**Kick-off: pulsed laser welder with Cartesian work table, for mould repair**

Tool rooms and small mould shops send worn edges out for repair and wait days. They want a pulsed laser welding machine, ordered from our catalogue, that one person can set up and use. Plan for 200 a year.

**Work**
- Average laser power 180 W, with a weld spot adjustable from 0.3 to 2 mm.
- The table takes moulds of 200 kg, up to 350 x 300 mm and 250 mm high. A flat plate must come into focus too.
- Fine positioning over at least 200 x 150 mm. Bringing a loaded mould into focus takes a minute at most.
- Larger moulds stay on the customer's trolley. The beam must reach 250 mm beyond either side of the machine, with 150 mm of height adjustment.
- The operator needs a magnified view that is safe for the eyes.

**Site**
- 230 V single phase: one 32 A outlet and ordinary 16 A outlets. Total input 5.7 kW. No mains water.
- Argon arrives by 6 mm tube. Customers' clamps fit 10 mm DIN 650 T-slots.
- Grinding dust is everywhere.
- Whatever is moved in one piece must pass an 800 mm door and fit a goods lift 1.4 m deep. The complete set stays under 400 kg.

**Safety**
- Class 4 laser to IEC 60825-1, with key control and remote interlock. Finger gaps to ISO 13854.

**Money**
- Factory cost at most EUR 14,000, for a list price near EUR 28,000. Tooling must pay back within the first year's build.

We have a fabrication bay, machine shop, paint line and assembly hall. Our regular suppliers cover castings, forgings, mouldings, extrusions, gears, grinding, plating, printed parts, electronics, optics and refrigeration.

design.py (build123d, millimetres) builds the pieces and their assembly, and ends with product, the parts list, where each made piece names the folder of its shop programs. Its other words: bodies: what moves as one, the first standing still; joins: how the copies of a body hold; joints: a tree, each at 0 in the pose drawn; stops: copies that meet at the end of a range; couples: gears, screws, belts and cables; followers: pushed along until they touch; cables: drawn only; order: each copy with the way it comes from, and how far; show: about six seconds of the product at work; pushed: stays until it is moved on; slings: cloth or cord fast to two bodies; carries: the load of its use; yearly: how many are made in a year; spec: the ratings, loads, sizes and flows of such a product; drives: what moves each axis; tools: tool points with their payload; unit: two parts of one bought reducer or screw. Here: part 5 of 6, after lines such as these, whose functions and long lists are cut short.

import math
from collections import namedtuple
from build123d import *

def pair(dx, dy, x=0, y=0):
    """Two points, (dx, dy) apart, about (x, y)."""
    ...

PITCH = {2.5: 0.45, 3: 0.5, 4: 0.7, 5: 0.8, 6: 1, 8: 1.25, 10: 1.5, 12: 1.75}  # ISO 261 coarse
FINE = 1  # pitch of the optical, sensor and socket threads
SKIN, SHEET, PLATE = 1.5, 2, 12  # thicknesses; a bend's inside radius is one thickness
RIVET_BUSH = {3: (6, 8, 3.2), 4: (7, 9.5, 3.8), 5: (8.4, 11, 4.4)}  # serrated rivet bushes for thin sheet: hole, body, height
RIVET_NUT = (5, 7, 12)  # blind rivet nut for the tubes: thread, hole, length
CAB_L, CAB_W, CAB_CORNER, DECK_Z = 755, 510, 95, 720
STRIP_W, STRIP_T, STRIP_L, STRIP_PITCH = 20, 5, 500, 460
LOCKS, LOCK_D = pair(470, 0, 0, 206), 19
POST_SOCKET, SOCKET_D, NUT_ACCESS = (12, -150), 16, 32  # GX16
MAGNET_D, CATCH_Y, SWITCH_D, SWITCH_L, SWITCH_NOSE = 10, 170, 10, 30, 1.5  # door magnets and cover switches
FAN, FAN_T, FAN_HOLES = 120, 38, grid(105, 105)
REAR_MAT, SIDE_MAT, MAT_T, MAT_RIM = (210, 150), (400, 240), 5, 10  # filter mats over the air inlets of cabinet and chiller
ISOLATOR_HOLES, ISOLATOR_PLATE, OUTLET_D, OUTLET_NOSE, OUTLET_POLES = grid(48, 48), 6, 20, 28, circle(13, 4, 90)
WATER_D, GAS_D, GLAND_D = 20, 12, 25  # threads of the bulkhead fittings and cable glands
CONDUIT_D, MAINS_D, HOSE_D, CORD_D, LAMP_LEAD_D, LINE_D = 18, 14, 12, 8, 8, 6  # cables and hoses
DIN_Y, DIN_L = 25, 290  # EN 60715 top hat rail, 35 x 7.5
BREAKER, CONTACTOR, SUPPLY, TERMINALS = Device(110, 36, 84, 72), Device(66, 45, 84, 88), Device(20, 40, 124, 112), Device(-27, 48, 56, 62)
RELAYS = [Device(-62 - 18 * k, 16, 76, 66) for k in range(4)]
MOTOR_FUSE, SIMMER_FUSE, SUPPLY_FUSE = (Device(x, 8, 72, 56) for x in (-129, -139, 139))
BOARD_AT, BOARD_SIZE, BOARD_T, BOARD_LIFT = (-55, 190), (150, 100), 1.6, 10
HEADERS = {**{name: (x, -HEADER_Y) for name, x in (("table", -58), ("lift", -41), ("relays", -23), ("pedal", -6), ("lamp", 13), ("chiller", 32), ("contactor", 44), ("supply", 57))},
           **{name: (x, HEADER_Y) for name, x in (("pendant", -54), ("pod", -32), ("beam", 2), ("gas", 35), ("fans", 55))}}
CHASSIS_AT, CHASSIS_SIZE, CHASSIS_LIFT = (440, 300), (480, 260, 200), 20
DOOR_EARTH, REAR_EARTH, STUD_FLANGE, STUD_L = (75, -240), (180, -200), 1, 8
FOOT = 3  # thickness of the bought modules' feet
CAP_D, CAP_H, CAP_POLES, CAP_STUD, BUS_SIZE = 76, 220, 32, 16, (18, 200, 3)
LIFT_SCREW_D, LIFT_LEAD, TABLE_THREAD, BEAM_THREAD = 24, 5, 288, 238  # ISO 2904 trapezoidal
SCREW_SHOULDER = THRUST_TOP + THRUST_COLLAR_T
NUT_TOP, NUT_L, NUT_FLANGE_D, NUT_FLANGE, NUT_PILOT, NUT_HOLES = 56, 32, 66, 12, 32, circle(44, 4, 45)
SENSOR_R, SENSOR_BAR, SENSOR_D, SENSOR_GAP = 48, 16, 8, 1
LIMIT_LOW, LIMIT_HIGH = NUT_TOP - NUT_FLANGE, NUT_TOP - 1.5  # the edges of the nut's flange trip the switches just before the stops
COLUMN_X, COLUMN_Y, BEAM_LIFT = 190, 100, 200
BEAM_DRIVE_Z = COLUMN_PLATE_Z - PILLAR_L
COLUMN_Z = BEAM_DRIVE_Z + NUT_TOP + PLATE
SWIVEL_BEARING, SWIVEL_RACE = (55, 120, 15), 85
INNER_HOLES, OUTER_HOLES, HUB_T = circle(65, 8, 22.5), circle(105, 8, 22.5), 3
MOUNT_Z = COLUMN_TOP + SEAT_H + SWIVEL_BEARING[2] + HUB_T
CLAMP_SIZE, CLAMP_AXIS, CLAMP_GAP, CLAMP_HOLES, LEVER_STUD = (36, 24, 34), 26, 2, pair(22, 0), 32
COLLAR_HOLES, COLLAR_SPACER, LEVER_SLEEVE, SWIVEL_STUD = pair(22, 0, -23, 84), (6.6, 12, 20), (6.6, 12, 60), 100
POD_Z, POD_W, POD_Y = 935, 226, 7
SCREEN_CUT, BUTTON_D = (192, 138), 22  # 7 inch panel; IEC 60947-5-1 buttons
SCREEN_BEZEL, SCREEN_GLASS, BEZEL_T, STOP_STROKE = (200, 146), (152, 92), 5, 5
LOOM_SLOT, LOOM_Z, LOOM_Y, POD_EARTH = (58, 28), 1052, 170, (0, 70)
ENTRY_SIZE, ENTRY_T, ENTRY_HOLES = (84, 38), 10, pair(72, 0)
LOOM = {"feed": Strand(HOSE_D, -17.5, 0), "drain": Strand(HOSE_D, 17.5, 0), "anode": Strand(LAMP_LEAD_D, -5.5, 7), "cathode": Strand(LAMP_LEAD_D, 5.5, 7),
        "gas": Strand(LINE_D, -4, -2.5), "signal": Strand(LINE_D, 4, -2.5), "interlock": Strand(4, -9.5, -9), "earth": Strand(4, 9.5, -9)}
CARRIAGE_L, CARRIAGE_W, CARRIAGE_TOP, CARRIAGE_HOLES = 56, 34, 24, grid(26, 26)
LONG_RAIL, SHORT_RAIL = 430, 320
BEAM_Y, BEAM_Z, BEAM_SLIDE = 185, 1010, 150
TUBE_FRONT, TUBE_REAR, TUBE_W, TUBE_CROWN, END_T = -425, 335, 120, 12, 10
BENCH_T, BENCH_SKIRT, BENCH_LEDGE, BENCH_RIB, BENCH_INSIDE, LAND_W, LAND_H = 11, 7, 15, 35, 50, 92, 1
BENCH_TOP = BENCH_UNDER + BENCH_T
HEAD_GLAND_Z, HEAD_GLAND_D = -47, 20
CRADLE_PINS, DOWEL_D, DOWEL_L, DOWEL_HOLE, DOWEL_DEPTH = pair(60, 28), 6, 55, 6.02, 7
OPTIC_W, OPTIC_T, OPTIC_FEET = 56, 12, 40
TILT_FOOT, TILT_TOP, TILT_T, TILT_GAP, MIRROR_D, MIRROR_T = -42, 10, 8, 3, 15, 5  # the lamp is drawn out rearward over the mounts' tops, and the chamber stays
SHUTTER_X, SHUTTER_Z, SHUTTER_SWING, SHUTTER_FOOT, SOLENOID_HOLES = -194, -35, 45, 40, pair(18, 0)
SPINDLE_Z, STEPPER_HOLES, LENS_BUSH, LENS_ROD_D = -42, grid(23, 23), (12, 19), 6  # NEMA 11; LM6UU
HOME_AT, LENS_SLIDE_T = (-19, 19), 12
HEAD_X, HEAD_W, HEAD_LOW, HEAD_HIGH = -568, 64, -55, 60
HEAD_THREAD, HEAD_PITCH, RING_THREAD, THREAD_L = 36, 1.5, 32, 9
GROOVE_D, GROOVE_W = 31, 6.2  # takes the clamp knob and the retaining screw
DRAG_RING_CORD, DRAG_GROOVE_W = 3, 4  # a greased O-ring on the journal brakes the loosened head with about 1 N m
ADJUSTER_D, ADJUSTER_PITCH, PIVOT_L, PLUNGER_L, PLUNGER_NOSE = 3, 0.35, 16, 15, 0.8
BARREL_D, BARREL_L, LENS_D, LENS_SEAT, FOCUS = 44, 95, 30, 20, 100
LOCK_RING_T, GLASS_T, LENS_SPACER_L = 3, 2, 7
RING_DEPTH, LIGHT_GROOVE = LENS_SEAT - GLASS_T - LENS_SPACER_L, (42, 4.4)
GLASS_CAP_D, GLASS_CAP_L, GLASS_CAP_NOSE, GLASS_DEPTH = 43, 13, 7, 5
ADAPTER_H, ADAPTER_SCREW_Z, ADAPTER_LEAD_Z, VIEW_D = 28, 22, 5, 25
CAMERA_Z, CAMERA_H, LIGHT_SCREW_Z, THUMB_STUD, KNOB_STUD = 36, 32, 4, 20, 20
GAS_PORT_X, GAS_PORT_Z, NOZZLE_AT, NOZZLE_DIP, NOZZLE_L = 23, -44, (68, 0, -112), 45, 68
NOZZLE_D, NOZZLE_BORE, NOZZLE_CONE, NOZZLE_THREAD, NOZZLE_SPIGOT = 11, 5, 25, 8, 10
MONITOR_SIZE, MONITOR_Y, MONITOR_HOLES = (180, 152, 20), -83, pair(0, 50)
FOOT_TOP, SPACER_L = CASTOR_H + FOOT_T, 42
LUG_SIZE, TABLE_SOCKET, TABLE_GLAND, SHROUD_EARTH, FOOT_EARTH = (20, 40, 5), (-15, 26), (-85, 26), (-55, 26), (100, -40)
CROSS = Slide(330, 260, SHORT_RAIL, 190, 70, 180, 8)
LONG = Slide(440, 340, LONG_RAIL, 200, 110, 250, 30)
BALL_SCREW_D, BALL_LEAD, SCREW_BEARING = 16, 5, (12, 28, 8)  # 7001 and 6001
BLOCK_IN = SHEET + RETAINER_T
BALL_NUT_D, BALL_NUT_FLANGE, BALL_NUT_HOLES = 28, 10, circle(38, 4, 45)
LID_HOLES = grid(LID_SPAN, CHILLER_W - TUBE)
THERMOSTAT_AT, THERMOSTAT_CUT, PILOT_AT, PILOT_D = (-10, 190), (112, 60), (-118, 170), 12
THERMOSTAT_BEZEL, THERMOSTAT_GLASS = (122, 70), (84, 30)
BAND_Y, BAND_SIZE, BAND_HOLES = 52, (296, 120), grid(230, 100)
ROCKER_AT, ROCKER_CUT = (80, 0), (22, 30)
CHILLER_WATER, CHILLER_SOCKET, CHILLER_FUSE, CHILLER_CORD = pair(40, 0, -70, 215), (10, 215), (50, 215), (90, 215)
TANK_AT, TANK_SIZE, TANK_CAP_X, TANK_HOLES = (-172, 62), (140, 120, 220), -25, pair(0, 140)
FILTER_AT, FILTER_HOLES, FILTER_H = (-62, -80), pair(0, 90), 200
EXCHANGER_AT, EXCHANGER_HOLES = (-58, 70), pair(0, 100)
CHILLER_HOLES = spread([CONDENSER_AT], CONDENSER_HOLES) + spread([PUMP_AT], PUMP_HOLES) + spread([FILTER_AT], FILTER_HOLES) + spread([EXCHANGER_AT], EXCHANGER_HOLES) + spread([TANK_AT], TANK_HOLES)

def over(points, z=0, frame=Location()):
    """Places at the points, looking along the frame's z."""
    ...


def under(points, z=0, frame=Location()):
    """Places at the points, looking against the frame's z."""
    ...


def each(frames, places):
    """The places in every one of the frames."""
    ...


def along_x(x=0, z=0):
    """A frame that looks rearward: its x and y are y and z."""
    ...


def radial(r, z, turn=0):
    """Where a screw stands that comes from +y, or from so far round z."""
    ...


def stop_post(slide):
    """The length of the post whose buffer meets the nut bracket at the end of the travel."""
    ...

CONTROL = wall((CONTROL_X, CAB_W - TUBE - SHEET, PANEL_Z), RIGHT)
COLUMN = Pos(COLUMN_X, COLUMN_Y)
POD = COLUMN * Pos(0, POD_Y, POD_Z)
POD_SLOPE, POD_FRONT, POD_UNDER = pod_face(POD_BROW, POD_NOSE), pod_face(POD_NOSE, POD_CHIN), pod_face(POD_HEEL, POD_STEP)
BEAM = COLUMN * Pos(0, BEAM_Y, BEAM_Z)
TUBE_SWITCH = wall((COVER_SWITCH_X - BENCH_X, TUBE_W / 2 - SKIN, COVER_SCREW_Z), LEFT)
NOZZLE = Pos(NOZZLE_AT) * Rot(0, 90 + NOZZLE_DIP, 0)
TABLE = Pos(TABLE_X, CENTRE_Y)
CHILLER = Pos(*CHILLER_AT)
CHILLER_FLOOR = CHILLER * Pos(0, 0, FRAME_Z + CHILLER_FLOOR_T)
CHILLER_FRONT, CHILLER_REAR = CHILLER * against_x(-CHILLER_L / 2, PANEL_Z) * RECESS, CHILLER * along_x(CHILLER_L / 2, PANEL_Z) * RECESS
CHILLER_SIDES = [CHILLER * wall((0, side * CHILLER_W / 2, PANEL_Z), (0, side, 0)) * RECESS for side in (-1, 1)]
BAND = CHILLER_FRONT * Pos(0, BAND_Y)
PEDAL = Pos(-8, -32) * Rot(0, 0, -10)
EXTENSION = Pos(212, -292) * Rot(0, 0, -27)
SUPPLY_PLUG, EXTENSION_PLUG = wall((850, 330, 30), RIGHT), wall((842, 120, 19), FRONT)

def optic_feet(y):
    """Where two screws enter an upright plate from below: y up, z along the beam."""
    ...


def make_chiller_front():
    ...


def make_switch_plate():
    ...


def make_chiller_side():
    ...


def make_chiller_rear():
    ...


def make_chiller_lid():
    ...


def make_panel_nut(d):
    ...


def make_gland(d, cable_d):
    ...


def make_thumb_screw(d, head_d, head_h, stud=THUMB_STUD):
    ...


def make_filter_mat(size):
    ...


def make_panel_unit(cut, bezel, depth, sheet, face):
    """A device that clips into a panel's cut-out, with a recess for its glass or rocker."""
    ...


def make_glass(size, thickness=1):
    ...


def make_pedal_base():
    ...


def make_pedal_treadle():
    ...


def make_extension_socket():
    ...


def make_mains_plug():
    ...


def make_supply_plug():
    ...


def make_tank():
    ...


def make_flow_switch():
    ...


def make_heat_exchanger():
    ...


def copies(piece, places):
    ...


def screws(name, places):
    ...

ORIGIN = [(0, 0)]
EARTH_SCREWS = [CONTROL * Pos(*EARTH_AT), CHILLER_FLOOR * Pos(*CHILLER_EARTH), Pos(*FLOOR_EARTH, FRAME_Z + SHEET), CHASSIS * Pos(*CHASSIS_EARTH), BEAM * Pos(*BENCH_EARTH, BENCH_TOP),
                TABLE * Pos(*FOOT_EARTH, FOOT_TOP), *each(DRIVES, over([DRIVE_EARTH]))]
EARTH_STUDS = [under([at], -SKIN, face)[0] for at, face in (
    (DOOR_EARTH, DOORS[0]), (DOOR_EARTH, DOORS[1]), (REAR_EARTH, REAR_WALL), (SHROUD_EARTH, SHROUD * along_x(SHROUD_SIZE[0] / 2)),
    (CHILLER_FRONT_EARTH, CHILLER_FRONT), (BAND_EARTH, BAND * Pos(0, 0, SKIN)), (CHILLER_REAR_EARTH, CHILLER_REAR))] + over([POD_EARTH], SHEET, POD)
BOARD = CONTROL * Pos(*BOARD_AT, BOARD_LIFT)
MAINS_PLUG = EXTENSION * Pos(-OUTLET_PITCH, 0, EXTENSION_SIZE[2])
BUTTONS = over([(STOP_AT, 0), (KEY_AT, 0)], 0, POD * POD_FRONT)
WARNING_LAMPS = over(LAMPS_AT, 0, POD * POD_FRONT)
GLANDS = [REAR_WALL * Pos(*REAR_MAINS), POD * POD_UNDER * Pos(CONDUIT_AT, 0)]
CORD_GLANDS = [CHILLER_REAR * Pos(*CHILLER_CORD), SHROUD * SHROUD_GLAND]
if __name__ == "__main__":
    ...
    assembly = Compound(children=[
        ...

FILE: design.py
        CHILLER_FLOOR * Pos(*FILTER_AT, FILTER_H) * make_flow_switch(),  # Flow switch-1
        CHILLER_FLOOR * Pos(*EXCHANGER_AT) * make_heat_exchanger(),  # Heat exchanger-1
        *screws("Chiller screw", over(CHILLER_HOLES, FOOT, CHILLER_FLOOR)),  # Chiller screw
        CHILLER_FLOOR * Pos(*TANK_AT) * make_tank(),  # Water tank-1
        CHILLER_FRONT * make_chiller_front(),  # Chiller front-1
        CHILLER_REAR * make_chiller_rear(),  # Chiller rear-1
        *copies(make_gland(SOCKET_D, CORD_D), CORD_GLANDS),  # Cord gland
        *copies(make_panel_nut(SOCKET_D), each(CORD_GLANDS, under(ORIGIN, -SKIN))),  # Cord gland nut
        CHILLER_REAR * Pos(*CHILLER_FUSE) * make_thumb_screw(PILOT_D, 16, 10),  # Chiller fuse-1
        *copies(make_panel_nut(PILOT_D), under([CHILLER_FUSE], -SKIN, CHILLER_REAR)),  # Holder nut
        *copies(make_chiller_side(), CHILLER_SIDES),  # Chiller side
        *copies(make_filter_mat(SIDE_MAT), each(CHILLER_SIDES, over([(0, -90)]))),  # Chiller filter
        CHILLER * Pos(0, 0, DECK_Z - SHEET) * make_chiller_lid(),  # Chiller lid-1
        *screws("Lid screw", over(LID_HOLES, DECK_Z - SHEET + SKIN, CHILLER)),  # Lid screw
        BAND * make_switch_plate(),  # Switch plate-1
        *screws("Switch plate screw", over(BAND_HOLES, SKIN, BAND)),  # Switch plate screw
        BAND * Pos(*ROCKER_AT, SKIN) * make_panel_unit(ROCKER_CUT, (26, 34), 24, SKIN, (16, 12)),  # Rocker switch-1
        CHILLER_FRONT * Pos(*THERMOSTAT_AT) * make_panel_unit(THERMOSTAT_CUT, THERMOSTAT_BEZEL, 70, SKIN, THERMOSTAT_GLASS),  # Temperature controller-1
        CHILLER_FRONT * Pos(*THERMOSTAT_AT, BEZEL_T - 1) * make_glass(THERMOSTAT_GLASS),  # Temperature display-1
        CHILLER_FRONT * Pos(*PILOT_AT) * make_thumb_screw(PILOT_D, 16, 6),  # Pilot lamp-1
        *copies(make_panel_nut(PILOT_D), under([PILOT_AT], -SKIN, CHILLER_FRONT)),  # Pilot lamp nut

        PEDAL * make_pedal_base(),  # Foot switch base-1
        PEDAL * make_pedal_treadle(),  # Foot switch pedal-1
        EXTENSION * make_extension_socket(),  # Extension socket-1
        *copies(make_mains_plug(), [MAINS_PLUG, EXTENSION_PLUG]),  # Mains plug
        SUPPLY_PLUG * make_supply_plug(),  # Supply plug-1
    ])


# ======== Pieces

BLUE, WHITE, BLACK = "#1a4f94 paint", "#e8e6de paint", "black paint"
STEEL, DC01, ALU = "mild steel S235", "steel DC01", "aluminium 6061-T6"
MADE = [
    (STEEL, BLUE, ["Side rail", "Front rail", "Corner rail", "Rear rail", "Front post", "Frame post", "Panel strip", "Door strip", "Front strip", "Castor bar", "Column plate", "Table foot",
                   "Chiller side rail", "Chiller end rail", "Chiller castor bar", "Chiller floor"]),
    (DC01, BLUE, ["Cabinet floor", "Deck", "Tool tray", "Pod face", "Pod floor", "Pod side", "Pod back", "Narrow cover", "Wide cover", "Switch plate"]),
    (DC01, WHITE, ["Deck hatch", "Door", "Front panel", "Rear panel", "Post half", "Post flange", "Shroud", "Saddle skirt", "Top skirt", "Chiller front", "Chiller rear", "Chiller side", "Chiller lid"]),
    (STEEL, WHITE, ["Shroud lug"]),
    (DC01, BLACK, ["Mount cover", "Shutter bracket"]),
    (STEEL, BLACK, ["Monitor bracket"]),
    ("galvanised steel DX51D", "zinc steel", ["Control plate", "Lamp chassis"]),
    (STEEL, "zinc steel", ["Drive plate", "Bush plate", "Nut plate", "Pillar", "Drive spacer", "Ram", "Bearing retainer"]),
    (STEEL, "blackened steel", ["Mount plate", "Column guide", "Stop ring", "Swivel collar", "Roll ring"]),
    ("steel C45", "blackened steel", ["Bearing housing", "Thrust collar", "Spur gear", "Swivel seat", "Swivel hub"]),
    ("steel C45", "chrome", ["Column"]),
    ("hardened shaft steel", "ground steel", ["Guide shaft", "Torque rod"]),
    (ALU, "aluminium", ["Table sensor bar", "Beam sensor bar", "Lift plate", "Saddle", "Table top", "Riser", "Nut bracket", "Bearing block", "Hand knob", "Front plate", "Rear plate", "Chamber cradle"]),
    (ALU, "black anodised", ["Clamp block", "Optic post", "Expander post", "Neck", "Head spigot", "Head block", "Mirror cell", "Lens barrel", "Lens spacer", "Glass cap", "Camera adapter"]),
    ("aluminium 6063-T6", "aluminium", ["Optical bench", "Heat sink"]),
    ("aluminium 5052-H32", "aluminium", ["Tube cover"]),
    ("stainless steel 304", "stainless steel", ["Chamber body", "End block", "Gland plate", "Rod holder", "Shutter flag"]),
    ("brass C360", "brass", ["Lens slide", "Lamp contact", "Gas nozzle"]),
    ("copper", "copper", ["Bus bar"]),
    ("silicone", "red rubber", ["Chamber gasket"]),
    ("PA12", "white plastic", ["Loom sleeve"]),
    ("FR4", "green plastic", ["Controller board"]),
]


def threads(male, d, start, end, points=ORIGIN, pitch=None, frame=Location()):
    """Threads along the frame's z, at the points."""
    return [{"male": male, "d": d, "pitch": pitch or PITCH[d], "from": list(a.position), "to": list(b.position)} for a, b in zip(over(points, start, frame), over(points, end, frame))]


# Threads of made pieces that are fine or meet another made piece.
PLANNED = {
    "Door strip": threads(False, SWITCH_D, 0, -STRIP_T, [(0, -CATCH_Y)], FINE),
    "Optical bench": threads(False, SWITCH_D, 0, BENCH_INSIDE + SKIN - TUBE_W / 2, pitch=FINE, frame=TUBE_SWITCH),
    "Expander post": threads(False, SENSOR_D, 0, OPTIC_T, [HOME_AT], FINE),
    "Head block": threads(False, HEAD_THREAD, HEAD_HIGH, HEAD_HIGH - THREAD_L, pitch=HEAD_PITCH) + threads(False, HEAD_THREAD, HEAD_LOW, HEAD_LOW + THREAD_L, pitch=HEAD_PITCH),
    "Lens barrel": threads(True, HEAD_THREAD, THREAD_L, 2 * HEAD_PITCH, pitch=HEAD_PITCH) + threads(False, RING_THREAD, -BARREL_L, RING_DEPTH - BARREL_L, pitch=FINE),
    "Glass cap": threads(True, RING_THREAD, GLASS_CAP_NOSE, 2 * FINE, pitch=FINE) + threads(False, RING_THREAD, -GLASS_CAP_L, GLASS_DEPTH - GLASS_CAP_L, pitch=FINE),
    "Gas nozzle": threads(True, NOZZLE_THREAD, -NOZZLE_SPIGOT, -2 * FINE, pitch=FINE),
    "Camera adapter": threads(True, HEAD_THREAD, -THREAD_L, -2 * HEAD_PITCH, pitch=HEAD_PITCH),
}


def made(name, material, finish):
    return {"folder": name.lower().replace(" ", "_"), "material": material, "finish": finish, **({"threads": PLANNED[name]} if name in PLANNED else {})}


def bought(name, material, finish, grams, tapped=(), **more):
    return {"bought": name, "material": material, "finish": finish, "grams": grams, **({"threads": tapped} if tapped else {}), **more}


def panel_nut(d, pitch):
    return bought(f"panel nut M{d} x {pitch}", "brass", "nickel", d / 3, threads(False, d, 0, 4, pitch=pitch))


def standoff(d, height):
    return bought(f"hexagon standoff M{d} x {height}, male and female", "steel", "zinc steel", d * d * height / 45, threads(True, d, 0, -2 * d) + threads(False, d, height, height - 2 * d))


def rivet_bush(d, sheet):
    return bought(f"threaded insert, serrated rivet bush M{d} for sheet {sheet} thick", "steel", "zinc steel", d * d / 10, threads(False, d, 0, -sheet - RIVET_BUSH[d][2]))


def signal_socket(pins):
    return bought(f"GX16 panel socket, {pins} pins, keyed, 125 V 5 A", "zinc", "nickel", 12, threads(True, SOCKET_D, 0, -10, pitch=FINE) + threads(True, SOCKET_D, 2, 10, pitch=FINE))


def spacer_sleeve(inside, outside, length):
    return bought(f"spacer sleeve {inside} x {outside} x {length}", "steel", "zinc steel", round((outside ** 2 - inside ** 2) * length / 162))


def lift_unit(which, length, watts, ratio, torque, grams):
    d, lead, top = LIFT_SCREW_D, LIFT_LEAD, SCREW_SHOULDER + length
    motor = f"reversible induction gear motor 230 V {watts} W, 1400 rpm, gearbox {ratio}:1, {torque} N m, with capacitor and friction brake"
    screw = f"rolled lead screw Tr{d} x {lead} with bronze flange nut, thread {length} long, end machined"
    return {f"{which} motor": bought(motor, "aluminium", "grey paint", grams), f"{which} motor shaft": bought(motor, "steel", "bright steel", 110),
            f"{which} lead screw": bought(screw, "steel C45", "bright steel", round(d * d * length / 185), threads(True, d, SCREW_SHOULDER, top, pitch=lead) + threads(False, 8, top, top - 16)),
            f"{which} lift nut": bought(screw, "bronze", "bronze", 400, threads(False, d, -NUT_L, 3, pitch=lead))}


def ball_screw_unit(which, slide):
    name = f"ball screw and nut {BALL_SCREW_D} x {BALL_LEAD}, thread {slide.length - 56} long, 13.5 kN, ends machined"
    return {f"{which} ball screw": bought(name, "bearing steel", "bright steel", round(1.5 * slide.length), threads(True, BALL_SCREW_D, 35, slide.length - 21, pitch=BALL_LEAD) + threads(True, 12, -slide.reach, BLOCK_IN + 2, pitch=FINE)),
            f"{which} ball nut": bought(name, "bearing steel", "grey steel", 220, threads(False, BALL_SCREW_D, -BALL_NUT_FLANGE, 40, pitch=BALL_LEAD))}


CASTOR = "swivel castor with brake, 65 x 28 polyurethane, plate 70 x 70, 150 kg"
THRUST, ANGULAR = "thrust ball bearing 51102, 15 x 28 x 9, 10.6 kN", "angular contact ball bearing 7001, 12 x 28 x 8, 5.4 kN"
CROSSED = "crossed roller bearing RU85, 55 x 120 x 15, tapped inner ring, static 29.5 kN"
SCREEN, STOP, KEY_SWITCH = "touch screen 7 inch, 24 V 8 W, RS-485", "emergency stop switch LAY37, 22 mm, red mushroom 40, latching, 2 NC", "lockable selector switch LAY37, 22 mm, 2 positions, 1 NO"
SOLENOID, SPOT_MOTOR = "rotary solenoid 24 V 3 W, 45 degrees, 0.02 N m, spring return", "unipolar stepper motor NEMA 11, 24 V 0.2 A, 0.05 N m, with lead screw M5"
CAMERA, DISPLAY = "CCD camera with crosshair, C mount, 24 V 2 W", "LCD monitor 8 inch, 24 V 6 W"
THERMOSTAT, FOOT_SWITCH = "chiller temperature controller 230 V, compressor relay 16 A, alarm relay", "foot switch, two stages, momentary, 10 A 250 V"
BOUGHT = {
    "Castor fork": bought(CASTOR, "steel", "blackened steel", 380),
    "Castor wheel": bought(CASTOR, "polyurethane on nylon", "black plastic", 110),
    "Rivet nut": bought("blind rivet nut M5, knurled, flush head", "steel", "zinc steel", 1.8, threads(False, 5, 0, RIVET_NUT[2])),
    "Large threaded insert": rivet_bush(5, SHEET),
    "Threaded insert": rivet_bush(4, SHEET),
    "Small threaded insert": rivet_bush(3, SHEET),
    "Cover insert": rivet_bush(3, SKIN),
    "Levelling foot": bought("levelling foot M12 x 90, base 50", "steel", "zinc steel", 190, threads(True, 12, 24, FOOT_TOP - 2)),
    "Grommet": bought("rubber grommet for a 44 mm hole", "rubber", "black rubber", 6),
    "Post grommet": bought("rubber grommet for a 32 mm hole", "rubber", "black rubber", 4),
    "Door magnet": bought("neodymium pot magnet 10 x 5, 25 N", "steel", "nickel", 3),
    "Cover switch": bought("plunger interlock switch M10 x 1, 24 V 3 A, NO, held shut by the cover", "brass", "nickel", 14, threads(True, SWITCH_D, SWITCH_NOSE, SWITCH_L, pitch=FINE)),
    "Cover switch nut": panel_nut(SWITCH_D, FINE),
    "Lock barrel": bought("cam lock barrel 19 x 14", "zinc", "chrome", 30, threads(True, LOCK_D, 0, -14, pitch=FINE)),
    "Lock cam": bought("cam with nut for a 19 mm cam lock", "steel", "zinc steel", 12, threads(False, LOCK_D, -SKIN, -SKIN - STRIP_T - 2, pitch=FINE)),
    "Lift pendant": bought("pendant with four push buttons and magnet, 24 V", "ABS", "black plastic", 160),
    "Fan": bought("axial fan 120 x 120 x 38, 24 V 7 W, with M4 inserts", "PBT", "black plastic", 300, threads(False, 4, 0, 12, FAN_HOLES)),
    "Cabinet filter": bought("filter mat 210 x 150 in a frame with magnet strip", "fabric", "black fabric", 60),
    "Chiller filter": bought("filter mat 400 x 240 in a frame with magnet strip", "fabric", "black fabric", 150),
    "Pedal socket": signal_socket(3),
    "Limit socket": signal_socket(4),
    "Chiller socket": signal_socket(5),
    "Interlock socket": signal_socket(2),  # the remote interlock of IEC 60825-1; its plug comes bridged
    "Plug": bought("GX16 cable plug, keyed, 125 V 5 A", "zinc", "nickel", 18, threads(False, SOCKET_D, 2, 11, pitch=FINE)),  # each has its socket's number of contacts
    "Socket nut": panel_nut(SOCKET_D, FINE),
    "Table outlet": bought("power panel socket, three poles and earth, female, 400 V 16 A", "PA6", "black plastic", 22, threads(True, OUTLET_D, 0, -16, pitch=1.5) + threads(True, OUTLET_NOSE, 3, 16, pitch=2)),
    "Outlet nut": panel_nut(OUTLET_D, 1.5),
    "Table plug": bought("power cable plug, three poles and leading earth, 400 V 16 A", "PA6", "black plastic", 38, threads(False, OUTLET_NOSE, 3, 17, pitch=2)),
    "Main switch": bought("main switch, two poles, 230 V 40 A, for panel mounting", "PA6", "grey plastic", 170, threads(False, 4, -SKIN, -SKIN - 12, ISOLATOR_HOLES)),
    "Main switch grip": bought("front plate 64 x 64 with padlockable grip", "PA6", "#d8203a plastic", 40),
    "Water bulkhead": bought("bulkhead hose fitting M20 x 1.5", "stainless steel 304", "stainless steel", 45, threads(True, WATER_D, 0, -10, pitch=1.5)),
    "Water bulkhead nut": panel_nut(WATER_D, 1.5),

    "Gas bulkhead": bought("bulkhead fitting M12 x 1 for 6 mm tube", "brass", "nickel", 16, threads(True, GAS_D, 0, -10, pitch=FINE)),
    "Gas bulkhead nut": panel_nut(GAS_D, FINE),
    "Mains gland": bought("cable gland M25 x 1.5", "PA6", "black plastic", 18, threads(True, GLAND_D, 0, -10, pitch=1.5)),
    "Conduit gland": bought("conduit gland M25 x 1.5", "PA6", "black plastic", 14, threads(True, GLAND_D, 0, -10, pitch=1.5)),
    "Cord gland": bought("cable gland M16 x 1.5", "PA6", "black plastic", 9, threads(True, SOCKET_D, 0, -10, pitch=1.5)),
    "Cord gland nut": panel_nut(SOCKET_D, 1.5),
    "Gland nut": panel_nut(GLAND_D, 1.5),
    "Head cable gland": bought("cable gland M20 x 1.5", "PA6", "black plastic", 12, threads(True, HEAD_GLAND_D, 0, -10, pitch=1.5)),
    "Cable entry": bought("split cable entry gland 84 x 38 with strain relief, eight rubber inserts", "PA6", "black plastic", 26, threads(False, 4, 0, ENTRY_T, ENTRY_HOLES)),
    "Earth terminal": bought("earth ring terminal M5, 6 mm2", "copper", "tin", 0.7),
    "Earth stud": bought("weld stud ISO 13918 PT M5 x 8", "steel", "copper", 1.5, threads(True, 5, STUD_FLANGE, STUD_L)),
    "Earth nut": {"bought": "ISO4032 M5"},
    "Cable clamp": bought("cable clamp for 5 mm", "PA6", "black plastic", 1),
    "Toothed washer": bought("toothed lock washer DIN 6798 A 5.3", "spring steel", "zinc steel", 0.25),
    "DIN rail": bought("top hat rail EN 60715, 35 x 7.5", "steel", "zinc steel", 95),
    "Circuit breaker": bought("circuit breaker 230 V 32 A, two poles, clips on a DIN rail", "PA6", "white plastic", 230),
    "Contactor": bought("contactor 230 V 32 A, coil 24 V 5 W, clips on a DIN rail", "PA6", "grey plastic", 520),
    "Power supply": bought("power supply 230 V to 24 V 5 A 120 W, fused, clips on a DIN rail", "aluminium", "aluminium", 600),
    "Terminal block": bought("terminal block, eight ways, 41 A, clips on a DIN rail", "PA6", "grey plastic", 110),
    "Motor fuse": bought("fuse terminal with fuse 250 V 3.15 A slow, clips on a DIN rail", "PA6", "grey plastic", 20),
    "Branch fuse": bought("fuse terminal with fuse 250 V 2 A slow, clips on a DIN rail", "PA6", "grey plastic", 20),
    "Terminal strip": bought("terminal strip, twelve ways, 6 A", "PA6", "white plastic", 45),
    "Lift relay": bought("relay 250 V 8 A, coil 24 V 0.5 W, in a socket that clips on a DIN rail", "PC", "orange plastic", 60),
    "Board standoff": standoff(3, BOARD_LIFT),
    "Pod standoff": standoff(5, POD_Z - MOUNT_Z - PLATE),
    "Gas valve": bought("solenoid valve 2/2 for argon, 24 V 4 W", "brass", "brass", 260),
    "Rubber mount": bought("anti-vibration mount 20 x 20, M5 male and female", "steel and rubber", "black rubber", 16, threads(True, 5, 0, -6) + threads(False, 5, CHASSIS_LIFT, CHASSIS_LIFT - 8)),
    "Capacitor charger": bought("capacitor charger 230 V to 450 V, 4 kW", "aluminium", BLACK, 7500),
    "Trigger transformer": bought("series trigger transformer 20 kV, 600 A pulse, loss 25 W", "copper and iron", "black plastic", 3600),
    "Simmer module": bought("simmer supply 230 V to 150 V 0.2 A, with blocking diode and trigger output", "FR4", "green plastic", 400),
    "Bleed resistor": bought("bleed resistor 68 ohm 200 W with discharge relay", "aluminium", "brass", 450),
    "Pulse transistor": bought("IGBT chopper module 1200 V, 600 A pulse, with gate driver", "PBT", "white plastic", 340),
    "Capacitor": bought("electrolytic capacitor 10000 uF 500 V, screw terminals, M12 stud", "aluminium", "#3d62b0 plastic", 1400, threads(True, 12, 0, -CAP_STUD) + threads(False, 5, CAP_H, CAP_H - 9, pair(CAP_POLES, 0))),
    "Capacitor nut": {"bought": "ISO4032 M12"},
    "Thrust bearing seat": bought(THRUST, "bearing steel", "ground steel", 15),
    "Thrust bearing washer": bought(THRUST, "bearing steel", "ground steel", 8),
    "Lift bearing outer ring": {"bought": "BEARING 6002"},
    "Lift bearing inner ring": {"bought": "BEARING 6002"},
    **lift_unit("Table", TABLE_THREAD, 90, 25, 11, 4600),
    **lift_unit("Beam", BEAM_THREAD, 40, 18, 3.9, 3300),
    "Stop washer": bought("shaft end washer 8.4 x 30 x 3", "steel", "blackened steel", 15),
    "Parallel key": bought("parallel key DIN 6885 A 5 x 5 x 20", "steel C45", "bright steel", 4),
    "Limit switch": bought("inductive limit switch M8 x 1, 2 mm on all metals, 24 V, NC", "brass", "nickel", 10, threads(True, SENSOR_D, 0, 30, pitch=FINE)),
    "Home switch": bought("inductive home switch M8 x 1, 2 mm on all metals, 24 V, NO", "brass", "nickel", 10, threads(True, SENSOR_D, 0, 30, pitch=FINE)),
    "Lock nut": panel_nut(SENSOR_D, FINE),
    "Column bush": bought("wrapped bush 80 x 85 x 40, PTFE lined", "bronze", "bronze", 195),
    "Wiper": bought("metal-cased rod wiper 80 x 88 x 6", "rubber NBR", "black rubber", 14),
    "Rod bush": bought("linear ball bush LMF20UU, 20 x 32 x 42, round flange, static 1370 N", "bearing steel", "ground steel", 180),
    "Collar spacer": spacer_sleeve(*COLLAR_SPACER),
    "Lever sleeve": spacer_sleeve(*LEVER_SLEEVE),
    "Swivel lever": bought(f"adjustable clamping lever M6 x {SWIVEL_STUD}", "zinc", BLACK, 54, threads(True, 6, 0, -SWIVEL_STUD)),
    "Safety edge": bought("clip-on safety edge switch 7 x 30, 24 V 1 A, NC", "rubber EPDM", "black rubber", 80),
    "Lens rod": bought("hardened and ground shaft 6 h6 x 80", "bearing steel", "ground steel", 18),
    "Lens bush": bought("linear ball bush LM6UU, 6 x 12 x 19", "bearing steel", "ground steel", 8),
    "Cradle dowel": {"bought": f"ISO2338 {DOWEL_D}x{DOWEL_L}"},
    "Swivel bearing outer ring": bought(CROSSED, "bearing steel", "ground steel", 631),
    "Swivel bearing inner ring": bought(CROSSED, "bearing steel", "ground steel", 369, threads(False, 5, SWIVEL_BEARING[2], 0, INNER_HOLES)),
    "Clamp lever": bought("adjustable clamping lever M6 x 32, brass tip", "zinc", BLACK, 39, threads(True, 6, 0, -LEVER_STUD)),
    "Slide bumper": bought("rubber bumper 12 x 18 on a steel core, M5 stud", "rubber", "black rubber", 8, threads(True, 5, 0, -10)),
    "Touch screen": bought(SCREEN, "ABS", "#4a4f58 plastic", 520),
    "Touch screen glass": bought(SCREEN, "glass", "#8fdcff plastic", 60),
    "Emergency stop body": bought(STOP, "PA6", "chrome", 46, threads(True, BUTTON_D, 0, -14, pitch=1.5)),
    "Emergency stop button": bought(STOP, "PA6", "#d8203a plastic", 14),
    "Key switch": bought(KEY_SWITCH, "PA6", "chrome", 40, threads(True, BUTTON_D, 0, -14, pitch=1.5)),
    "Switch key": bought(KEY_SWITCH, "brass", "nickel", 24),
    "Button nut": panel_nut(BUTTON_D, 1.5),
    "Warning lamp": bought("red LED warning lamp 12 mm, with 100 kilohm 5 W resistor for 450 V DC at the far end of its lead", "PC", "#d8203a plastic", 12, threads(True, PILOT_D, 0, -THUMB_STUD, pitch=FINE)),
    "Warning lamp nut": panel_nut(PILOT_D, FINE),
    "Short profile rail": bought(f"profile rail 15, {SHORT_RAIL} long", "bearing steel", "ground steel", 400),
    "Long profile rail": bought(f"profile rail 15, {LONG_RAIL} long", "bearing steel", "ground steel", 540),
    "Carriage": bought("carriage for profile rail 15, low, with wipers, 7.8 kN", "bearing steel", "ground steel", 150, threads(False, 4, CARRIAGE_TOP, CARRIAGE_TOP - 8, CARRIAGE_HOLES)),
    "Reflector": bought("glazed ceramic pump reflector, 130 long", "ceramic", "white plastic", 380),
    "Flow tube": bought("flow tube 14 x 1, 130 long", "glass", "clear", 12),
    "Laser rod": bought("Nd:YAG laser rod 7 x 145", "glass", "#c9a6d8 plastic", 25),
    "Flash lamp": bought("xenon flash lamp 10 x 240, 450 V, water cooled", "glass", "clear", 35),
    "O-ring": {"bought": "ORING 10x2", "material": "silicone"},
    "Water elbow": bought("hose elbow M10 x 1", "stainless steel 304", "stainless steel", 25, threads(True, 10, 0, -8, pitch=FINE)),
    "Contact boot": bought("high-voltage terminal boot 13 x 32", "silicone", "red rubber", 4),
    "Mirror mount": bought("kinematic mirror mount for 15 mm optics, two lockable adjusters of 0.25 pitch", "aluminium", "black anodised", 175,
                           [thread for foot in optic_feet(TILT_FOOT) for thread in threads(False, 4, 0, -11, frame=foot)]),
    "Output mirror": bought("output coupler mirror 15 x 5, 1064 nm, 60%", "glass", "clear", 2),
    "Rear mirror": bought("resonator mirror 15 x 5, 1064 nm, 99.8%", "glass", "clear", 2),
    "Pointer diode": bought("red pointer diode module 24 V, 1 mW", "brass", "brass", 25),
    "Shutter solenoid": bought(SOLENOID, "steel", "zinc steel", 60, threads(False, 3, 0, -6, SOLENOID_HOLES)),
    "Shutter shaft": bought(SOLENOID, "steel", "bright steel", 2),
    "Spot lens": bought("plano-concave lens 12, f -60, 1064 nm", "glass", "clear", 1),
    "Expander lens": bought("plano-convex lens 25, f 100, 1064 nm", "glass", "clear", 5),
    "Spot stepper": bought(SPOT_MOTOR, "steel", BLACK, 110, threads(False, 2.5, 0, 5, STEPPER_HOLES)),
    "Stepper spindle": bought(SPOT_MOTOR, "stainless steel 304", "stainless steel", 14, threads(True, 5, 0, 65)),
    "Clamp knob": bought(f"knurled clamp knob 36, M6 x {KNOB_STUD}, brass tip", "bakelite", "black plastic", 26, threads(True, 6, 0, -KNOB_STUD)),
    "Drag ring": {"bought": f"ORING {GROOVE_D}x{DRAG_RING_CORD}", "material": "rubber NBR"},
    "Mirror adjuster": bought("fine adjusting screw M3 x 0.35 x 20, knurled head", "stainless steel 303", "blackened steel", 5, threads(True, ADJUSTER_D, 0, -THUMB_STUD, pitch=ADJUSTER_PITCH)),
    "Spring plunger": bought("spring plunger M4 x 15 with pin, 1.5 stroke, 5 to 16 N", "steel", "blackened steel", 1, threads(True, 4, PLUNGER_NOSE, PLUNGER_L)),
    "Pivot screw": bought("cone point set screw ISO 4027 M4 x 16", "steel", "blackened steel", 1.2, threads(True, 4, 2, PIVOT_L)),
    "Thumb screw": bought("knurled thumb screw M4 x 20", "steel", "blackened steel", 6, threads(True, 4, 0, -THUMB_STUD)),
    "Turning mirror": bought("dichroic mirror 30 x 2, 45 degrees, 1064 nm", "glass", "clear", 4),
    "Focus lens": bought("plano-convex lens 30, f 100, 1064 nm", "glass", "clear", 5),
    "Spatter glass": bought("protective window 30 x 2", "glass", "clear", 4),
    "Lens lock ring": bought("threaded lens ring M32 x 1", "aluminium", "black anodised", 5, threads(True, RING_THREAD, 0, LOCK_RING_T, pitch=FINE)),
    "Ring light": bought("LED ring light 24 V 4 W", "aluminium", BLACK, 120, threads(False, 4, 0, -16, frame=radial(38, LIGHT_SCREW_Z))),
    "Infrared filter": bought("infrared blocking glass 25 x 2", "glass", "clear", 3),
    "Lead grommet": bought("rubber sleeve grommet for a 5 mm hole", "rubber", "black rubber", 0.2),
    "Glare shutter": bought("liquid crystal shutter 25 x 4 with driver, 24 V", "glass", "clear", 5),
    "Camera lens": bought("C mount zoom lens", "aluminium", "aluminium", 70, threads(True, VIEW_D, CAMERA_Z, CAMERA_Z + 4, pitch=0.8)),
    "Camera": bought(CAMERA, "aluminium", WHITE, 70, threads(False, VIEW_D, 0, 5, pitch=0.8)),
    "Camera back": bought(CAMERA, "aluminium", BLACK, 15),
    "Gas fitting": bought("push-in fitting M5 for 6 mm gas tube", "brass", "nickel", 7, threads(True, 5, 0, -4)),
    "Jointed hose": bought("jointed gas hose 1/4 inch with M6 foot and M8 x 1 brass end", "acetal", "black plastic", 40,
                           threads(True, 6, 0, -6, frame=along_x(HEAD_W / 2, GAS_PORT_Z)) + threads(False, NOZZLE_THREAD, 0, -NOZZLE_SPIGOT - 1, pitch=FINE, frame=NOZZLE)),
    "Monitor": bought(DISPLAY, "ABS", "dark grey plastic", 380, threads(False, 4, 0, 10, MONITOR_HOLES)),
    "Monitor glass": bought(DISPLAY, "glass", "#a3a8ba plastic", 70),
    "Ball bush": bought("double linear ball bush 30 x 45 x 123, centre flange, dynamic 2500 N, static 5490 N", "bearing steel", "ground steel", 680),
    "Bellows": bought("pleated bellows 240 x 290, closed 55, open 330", "fabric", "black fabric", 350),
    **ball_screw_unit("Short", CROSS),
    **ball_screw_unit("Long", LONG),
    "Fixed bearing outer ring": bought(ANGULAR, "bearing steel", "ground steel", 15),
    "Fixed bearing inner ring": bought(ANGULAR, "bearing steel", "ground steel", 7),
    "Floating bearing outer ring": {"bought": "BEARING 6001"},
    "Floating bearing inner ring": {"bought": "BEARING 6001"},
    "Bearing nut": bought("bearing lock nut M12 x 1", "steel", "blackened steel", 7, threads(False, 12, 0, 8, pitch=FINE)),
    "Circlip": bought("external circlip DIN 471 12 x 1", "spring steel", "blackened steel", 0.5, flexible=True),
    "Bearing shim": bought("shim ring DIN 988 20 x 28 x 0.3", "steel", "bright steel", 0.7),
    "Drag screw": bought("set screw M4 x 8 with nylon tip", "steel", "blackened steel", 0.6, threads(True, 4, 0, -8)),
    "Short stop post": standoff(5, stop_post(CROSS)),
    "Long stop post": standoff(5, stop_post(LONG)),
    "Table buffer": bought("rubber bumper 15 x 15 on a steel core, M5 stud", "rubber", "black rubber", 9, threads(True, 5, 0, -10)),
    "Crank handle": bought("revolving handle 12 x 32, M5", "bakelite", "black plastic", 8, threads(True, 5, 0, -10)),
    "Can": bought("drink can 330 ml, the trial piece", "aluminium", "#1668b8 paint", 14, prop=True),
    "Condensing unit": bought("refrigeration condensing unit 230 V 1300 W, 4 kW of cooling, with capillary, hot gas bypass and overload cut-out", "steel", BLACK, 33000),
    "Water pump": bought("magnet drive regenerative water pump 230 V 150 W, 10 l/min at 2.3 bar", "PP", "dark grey plastic", 3400),
    "Water filter": bought("deionising and particle filter", "PP", "#3d62b0 plastic", 900, threads(False, 16, FILTER_H, FILTER_H - 12, pitch=1.5)),
    "Flow switch": bought("water flow switch 24 V", "PP", "black plastic", 70, threads(True, 16, 0, -10, pitch=1.5)),
    "Heat exchanger": bought("brazed plate heat exchanger 5 kW", "stainless steel 316", "stainless steel", 3200),
    "Water tank": bought("water tank 3.5 l with cap, level switch and temperature probe", "HDPE", "white plastic", 450),
    "Rocker switch": bought("lit rocker switch 22 x 30, 250 V 16 A", "PA6", "#6fb5a0 plastic", 14),
    "Chiller fuse": bought("panel fuse holder with fuse 250 V 10 A slow", "PA6", "black plastic", 8, threads(True, PILOT_D, 0, -THUMB_STUD, pitch=FINE)),
    "Holder nut": panel_nut(PILOT_D, FINE),
    "Temperature controller": bought(THERMOSTAT, "ABS", "dark grey plastic", 260),
    "Temperature display": bought(THERMOSTAT, "acrylic", "#b5bccb plastic", 5),
    "Pilot lamp": bought("pilot lamp 12 mm, 230 V", "PC", "#9fb8a8 plastic", 8, threads(True, PILOT_D, 0, -THUMB_STUD, pitch=FINE)),
    "Pilot lamp nut": panel_nut(PILOT_D, FINE),
    "Foot switch base": bought(FOOT_SWITCH, "steel", BLACK, 260),
    "Foot switch pedal": bought(FOOT_SWITCH, "steel", BLACK, 140),
    "Extension socket": bought("extension socket 230 V 16 A, three ways", "PP", "#f5a800 plastic", 380),
    "Mains plug": bought("earthed mains plug 230 V 16 A", "PVC", "black plastic", 45),
    "Supply plug": bought("earthed mains plug IEC 60309, 230 V 32 A", "PA6", "#2a5fc0 plastic", 220),
}


# ======== Cables

def cable(d, finish, *legs):
    """A cable by the corners of its way, each leg (body, frame, corners); corners are rounded at four diameters where there is room."""
    corners = [(body, (frame * Pos(point)).position) for body, frame, points in legs for point in points]
    ways = [(b - a) for (_, a), (_, b) in zip(corners, corners[1:])]
    through = [(*corners[0], ways[0])]
    for k, ((body, point), before, after) in enumerate(zip(corners[1:], ways, ways[1:])):
        room = min(before.length * (0.9 if k == 0 else 0.48), after.length * (0.9 if k == len(ways) - 2 else 0.48))
        back = min(max(4 * d * math.tan(math.radians(before.get_angle(after)) / 2), d), room)
        through += [(body, point - before.normalized() * back, before), (body, point + after.normalized() * back, after)]
    through.append((*corners[-1], ways[-1]))
    return {"d": d, "finish": finish, "through": [[body, list(point), list(way.normalized())] for body, point, way in through]}


def wire(d, finish, *points, frame=Location(), body="frame"):
    return cable(d, finish, (body, frame, points))


def loose(d, finish, *legs):
    """A cable that hangs or lies in a smooth curve through its points."""
    stops = [(body, (frame * Pos(point)).position) for body, frame, points in legs for point in points]
    chords = [(b - a) / (b - a).length ** 2 for (_, a), (_, b) in zip(stops, stops[1:])]
    ways = [before + after for before, after in zip(chords[:1] + chords, chords + chords[-1:])]
    return {"d": d, "finish": finish, "through": [[body, list(point), list(Vector(way.X, way.Y, way.Z * (point.Z > 3 * d)).normalized())] for (body, point), way in zip(stops, ways)]}


def riser(name, start):
    """The legs of a line of the loom over a slack loop in the cabinet and up the column."""
    _, side, layer = LOOM[name]
    return [("frame", HERE, start), ("frame", COLUMN, [(330, side, 345 + layer), (215 - layer, side, 345 + layer), (215 - layer, side, 130 + layer), (layer, side, 130 + layer)]),
            ("column", COLUMN, [(layer, side, COLUMN_Z + 20)]), ("mount", COLUMN, [(layer, side, MOUNT_Z), (layer, side, LOOM_Z - layer)])]


def rolling_loop(name, end):
    """Its legs from the pod's cable entry round to the tube's."""
    _, side, layer = LOOM[name]
    high, turn = LOOM_Z - layer - BEAM_Z, TUBE_REAR + 85 - side
    return [("mount", COLUMN, [(105, LOOM_Y - COLUMN_Y + side, LOOM_Z - layer)]), ("beam", BEAM, [(turn, LOOM_Y - COLUMN_Y - BEAM_Y + side, high), (turn, -side, high), *end])]


def loom(name, finish, start, end, *beyond):
    return cable(LOOM[name].d, finish, *riser(name, start), *rolling_loop(name, end), *beyond)


def ring_lead(place, out=25):
    """The first two corners of a lead that leaves a ring terminal."""
    return [tuple((place * Pos(6.5, 0, z)).position) for z in (1, out)]


def bond(start, end, *corners):
    """An earth lead from one ring terminal to another."""
    return wire(4, EARTH, *ring_lead(start), *corners, *ring_lead(end)[::-1])


def header(name, out):
    """The first two corners of a cable that leaves the controller board."""
    return [tuple(place.position) for z in (BOARD_T, out) for place in over([HEADERS[name]], z, BOARD)]


def terminal(device, out, across=0, depth=30):
    """The first two corners of a cable that leaves a device on the rail, upward or (out below 0) downward."""
    face = DIN_Y + math.copysign(device.height / 2, out)
    return [tuple(place.position) for place in over([(device.x + across, face), (device.x + across, face + out)], depth, CONTROL)]


def jumper(d, finish, a, b, top, frame=Location()):
    """A lead that rises from one terminal to the height top and drops onto another."""
    return wire(d, finish, a, (*a[:2], top), (*b[:2], top), b, frame=frame)


HERE = Location()
CORD, RED, GREY, HOSE, GAS, EARTH = "black rubber", "red rubber", "grey rubber", "#cfe3e8 plastic", "#3a7fd0 plastic", "#9cc020 plastic"

# Supply rails
#   230 V 32 A   supply plug, main switch, two-pole breaker, contactor, terminal block, all in 6 mm2: charger 4 kW; through a 2 A fuse the simmer supply; through a 3.15 A fuse the lift motors (0.9 A and 0.4 A)
#   450 V        charger to the 30 mF bank of 500 V cans; the IGBT switches up to 460 A through the trigger transformer and the lamp (10 mm2 silicone high-voltage leads);
#                the simmer supply feeds the transformer's low side through its diode; the bleed resistor takes the bank to 60 V in 4 s; each warning lamp has its own resistor and leads from the bank
#   24 V 5 A     power supply behind the breaker and a 2 A fuse, to the controller board, which makes its own 5 V; all loads together take 2.7 A
#   24 V stop    24 V through the emergency stop, the key switch, the switches of both doors and the tube cover, and the remote interlock: feeds the coils of contactor, bleed relay, lift relays and shutter
#   230 V 16 A   the chiller's own plug, rocker switch, 10 A fuse and temperature controller: compressor 1300 W, pump 150 W, pilot lamp
#   earth        control plate to frame, doors, rear panel, lamp chassis, pod, bench, the beam lift's plate and motor and, through the table's cord, its foot, shroud, plate and motor; the chiller's floor to its panels
# Drivers and inputs, by the board's header
#   table and beam motor (friction brakes, no encoders): an 8 A relay for each direction, coils on "relays", and a neutral from the terminal block; the table's cord (up, down, neutral, earth) plugs into the table outlet; the safety edge breaks the coil that lowers the beam
#   limit switches: "table", by the limit sockets, and "lift"; foot switch: "pedal", by its socket; lift buttons: "pendant"; flow, level and temperature switch: "chiller", by the chiller sockets
#   spot stepper (0.2 A a phase), shutter solenoid, glare shutter: MOSFETs on "beam", with the home switch, pointer, camera, monitor and ring light, by the terminal strip in the tube
#   touch screen (RS-485), emergency stop, key switch: "pod", by the conduit; bleed relay and the opto-couplers in charger and IGBT driver: "lamp"; gas valve: "gas"; three fans: "fans"
MAINS_ROUTE = [(850, 330, 30), (850, 425, 30), (850, 425, 338)]
MAINS_CABLES = [
    wire(MAINS_D, CORD, *MAINS_ROUTE, (742, 425, 338)),
    {**wire(MAINS_D, CORD, *MAINS_ROUTE, (715, 425, 338), (715, 385, 325), (715, 345, 325), (715, 345, 359)), "d": 8},  # the cord's cores leave its sheath behind the gland
    {**wire(MAINS_D, EARTH, *MAINS_ROUTE, (720, 425, 338), (695, 464, 358), (675, 465, 358)), "d": 5},
    wire(8, CORD, (702, 360, 375), (662, 360, 375), *terminal(BREAKER, -28, depth=43)[::-1]),
    wire(6, CORD, *terminal(BREAKER, 30, 6, 20), *terminal(CONTACTOR, 30, -6, 20)[::-1]),
    wire(6, CORD, *terminal(BREAKER, 30, -10, 40), *terminal(SUPPLY_FUSE, 36, 0, 30)[::-1]),
    wire(5, CORD, *terminal(SUPPLY_FUSE, -52, 0, 12), *terminal(SUPPLY, -26, 10, 12)[::-1]),
    wire(8, CORD, *terminal(CONTACTOR, -40), *terminal(TERMINALS, -54, 15)[::-1]),
    wire(8, CORD, *terminal(TERMINALS, -85, -15), (360, 370, 320), (360, 370, 262)),
    wire(6, CORD, *terminal(TERMINALS, 62, -15, 26), *terminal(SIMMER_FUSE, 54, 0, 26)[::-1]),
    wire(5, CORD, *terminal(SIMMER_FUSE, -192, 0, 20), (518, 448, 205), (527, 360, 205), (527, 360, 150)),
    wire(6, CORD, *terminal(TERMINALS, -32, -18, 42), *terminal(MOTOR_FUSE, -24, 0, 40)[::-1]),
    *[wire(2, CORD, *terminal(MOTOR_FUSE, 28 - 4 * k, 0, 14), *terminal(relay, 26 - 4 * k, 0, 14)[::-1]) for k, relay in enumerate(RELAYS)],
    *[wire(5, CORD, *terminal(relay, -127 - 6 * k, 0, 18), (600, 438, 268 - 6 * k), (690, 436, 268 - 6 * k), (705, 426 - 6 * k, 268 - 6 * k), (737.5, 426 - 6 * k, 268 - 6 * k)) for k, relay in enumerate(RELAYS[:2])],
    *[wire(5, CORD, *terminal(relay, -31 + 6 * k), (360 + 6 * k, 438, 364 + 6 * k), (360 + 6 * k, 438, 577), (360 + 6 * k, 340 - 6 * k, 577), (194 + 6 * k, 340 - 6 * k, 577), (194 + 6 * k, 295, 577))
      for k, relay in enumerate(RELAYS[2:])],
    wire(5, CORD, *terminal(TERMINALS, -149, 4, 42), (600, 438, 256), (690, 444, 205), (710, 414, 205), (710, 414, 268), (737.5, 414, 268)),  # the table motor's neutral
    wire(5, CORD, *terminal(TERMINALS, -47, -4, 42), (354, 412, 358), (354, 412, 577), (354, 346, 577), (188, 346, 577), (188, 295, 577)),  # the beam motor's neutral
]
EARTH_CABLES = [
    bond(EARTH_SCREWS[0], EARTH_SCREWS[2], (700, 443, 358), (700, 443, 135), (700, 150, 135), (560, 140, 125)),
    bond(EARTH_SCREWS[0], EARTH_STUDS[2], (712, 443, 358), (712, 441, 290)),
    wire(4, EARTH, *ring_lead(EARTH_SCREWS[2], 57), *ring_lead(EARTH_SCREWS[3], 35)[::-1]),
    bond(EARTH_SCREWS[2], EARTH_STUDS[0], (660, 62, 125), (660, 50, 165)),  # the doors' leads have slack to stand them aside
    bond(EARTH_SCREWS[0], EARTH_STUDS[1], (640, 450, 300), (640, 450, 200), (560, 484, 175)),
    bond(EARTH_SCREWS[2], EARTH_SCREWS[7], (470, 150, 135), (310, 150, 135), (310, 150, 380), (310, 185, 430)),
    wire(4, EARTH, *ring_lead(EARTH_SCREWS[7], 20), (305, 215, 425), (305, 333, 425), (180, 333, 500), (180, 333, 577), (180, 295, 577)),
    cable(4, EARTH, *riser("earth", [*ring_lead(EARTH_SCREWS[0], 60), (686, 109.5, 336)]), ("mount", HERE, ring_lead(EARTH_STUDS[7], 124)[::-1])),
    cable(4, EARTH, ("mount", HERE, ring_lead(EARTH_STUDS[7], 124)), *rolling_loop("earth", [(235, -9.5, 51), (205, -35, 49), (174.5, -35, -10), (174.5, -35, BENCH_TOP + 1)])),
    wire(4, EARTH, *ring_lead(EARTH_SCREWS[0]), (700, 415, 320), (712, 420, 274.5), (737.5, 420, 274.5)),
    wire(3, EARTH, (-226, 170, 137), (-240, 170, 137), (-240, 200, 140), *ring_lead(EARTH_SCREWS[5], 32)[::-1]),
    wire(4, EARTH, *ring_lead(EARTH_SCREWS[5], SHROUD_EARTH[1]), ring_lead(EARTH_STUDS[3])[0]),
    wire(4, EARTH, *ring_lead(EARTH_SCREWS[5], 79), *ring_lead(EARTH_SCREWS[6])[::-1]),
    cable(4, EARTH, ("frame", HERE, ring_lead(EARTH_SCREWS[6])), ("frame", TABLE, [(100, 20, 220), (100, 85, 300), (60, 98, 364), (22, 98, 364)])),
    *[bond(EARTH_SCREWS[1], stud, (333.5, 775, stud.position.Z)) for stud in EARTH_STUDS[4:7]],
]
LAMP_CABLES = [
    jumper(6, RED, (360, 230, 262), (612, 300, 350), 383), jumper(6, CORD, (280, 230, 262), (644, 300, 350), 391), jumper(6, RED, (612, 222, 350), (478, 230, 197), 388),
    jumper(6, CORD, (644, 222, 350), (450, 230, 197), 397),  # to the chopper's flywheel diode
    jumper(4, CORD, (540, 386, 158), (644, 378, 350), 369), jumper(4, GREY, (530, 380, 158), (450, 360, 234), 255),  # the simmer's return; the trigger's primary
    jumper(6, RED, (422, 230, 197), (450, 332, 244), 275), jumper(4, RED, (553, 360, 150), (450, 332, 244), 267),  # pulse and simmer both enter the transformer's low side
    jumper(4, RED, (545, 255, 164), (612, 260, 345), 363), jumper(4, CORD, (545, 205, 164), (644, 245, 345), 367),
]
CONTROL_CABLES = [
    wire(5, RED, *terminal(SUPPLY, 68, -18, 60), *header("supply", 25)[::-1]),
    wire(4, GREY, *header("contactor", 72), (611, 386, 540), (611, 402, 520), *terminal(CONTACTOR, 20, 0, 66)[:1]),
    *[wire(3, GREY, *header("relays", 30), (467, 428, 535), *terminal(relay, 35, 0, 40)[::-1]) for relay in RELAYS],
    wire(4, GREY, *header("gas", 40), (645, 418, 633), (645, 418, 602)),
    *[wire(4, CORD, *header("fans", out), (733, y, 645), (733, y, 618)) for out, y in ((60, 340), (70, 170))],
    wire(4, CORD, *header("fans", 125), (545, 333, 350), (330, 333, 350), (300, 320, 305), (221, 320, 305), (221, 320, 282)),
    *[wire(4, GREY, *header("lamp", out), (503, 458 - out, top), (*end[:2], top), end) for out, top, end in ((75, 290, (280, 370, 262)), (150, 245, (485, 254, 193)), (160, 195, (545, 230, 164)))],
    wire(5, GREY, *header("pedal", 400), (484, 58, 258), (147, 58, 258), (147, 10, 258)),
    wire(4, GREY, *header("chiller", 313), (705, 145, 563), (705, 145, 228), (743.5, 145, 228)),
    wire(5, GREY, *header("table", 24), (123, 434, 563), (123, 434, 258), (123, 500, 258)),
    *[wire(4, GREY, *header("lift", out), (x, 458 - out, 563), (x, 458 - out, z), (x, 185, z), (126, 185, z)) for out, x, z in ((110, 75, BEAM_DRIVE_Z + LIMIT_LOW), (116, 80, BEAM_DRIVE_Z + LIMIT_HIGH + BEAM_LIFT))],
    wire(5, CORD, *header("pendant", 200), (470, 100, 633), (470, 44.5, 685), (385, 44.5, 685), (348, 72, 685), (348, 72, 745), (248, 15, 735), (248, 15, 764)),
    loose(CONDUIT_D, CORD, ("mount", GLANDS[1], [(0, 0, -30), (0, 0, 0), (0, 0, 28)]), ("mount", HERE, [(360, 29, 905)]),
          ("frame", HERE, [(415, 42, 845), (398, 58, 785), (345, 68, 762), (332, 72, 720), (332, 72, 680), (332, 72, 510), (332, 72, 500), (332, 150, 420), (332, 228, 500), (333, 228, 510), (350, 228, 580), (415, 250, 633), (458, 320, 633), (458, 390, 633)])),
    wire(7, GREY, *header("pod", 70)),
    wire(3, GREY, (458, 388, 633), (458, 412, 625), (429, 420, 545), *terminal(RELAYS[3], 35, 0, 48)[::-1]),  # from the safety edge
]
INTERLOCK_CABLES = [  # two cores, from switch to switch: left door, remote interlock, right door, tube cover
    wire(4, GREY, *header("pod", 30), (458, 428, 668), (708, 428, 668), (708, 456, 620), (705, 456, 238), (705, 477, 238)),
    wire(4, GREY, (705, 477, 238), (705, 450, 238), (722, 400, 238), (722, 187, 300), (722, 187, 348), (743.5, 187, 348)),
    wire(4, GREY, (743.5, 183, 348), (722, 183, 348), (722, 55, 348), (705, 55, 238), (705, 33, 238)),
    loom("interlock", GREY, [(705, 33, 238), (705, 50, 238), (690, 50, 336), (660, 90.5, 336)], [(265, 9.5, 51), (235, 32, 51), (235, 32, -10), (235, 10, -30), (235, 10, -53), (235, 28.5, -53)]),
]
POD_CABLES = [
    *[cable(5, GREY, ("mount", GLANDS[1], [(x, 0, -28), (x, 0, -60)]), ("mount", place, [(0, 0, z - 30), (0, 0, z)])) for x, place, z in ((-5, POD * POD_SLOPE, -24), (0, BUTTONS[0], -44), (5, BUTTONS[1], -44))],
    *[cable(2, finish, ("mount", GLANDS[1], [(x, 5, -28), (x, 5, -50)]), ("mount", COLUMN, [(28, -10, 1000), (28, 0, 922), (108, 66, 922), (108, 66, z), (108, 58, z)]))
      for finish, x, z in ((RED, -2, 889), (CORD, 2, 881))],  # the safety edge's two cores
    *[cable(3, RED, ("mount", GLANDS[1], [(x, -5, -28), (x, -5, -60)]), ("mount", lamp, [(0, 0, -50), (0, 0, -20)])) for x, lamp in zip((4, -4), WARNING_LAMPS)],
    *[wire(2, finish, (458, 388, 633), (470, 410, z), (x, y, z), (x, y, 345))
      for finish, x, y, z in ((RED, 612, 330, 612), (CORD, 644, 330, 608), (RED, 612, 350, 604), (CORD, 644, 350, 600))],  # the warning lamps' leads from the bank
]
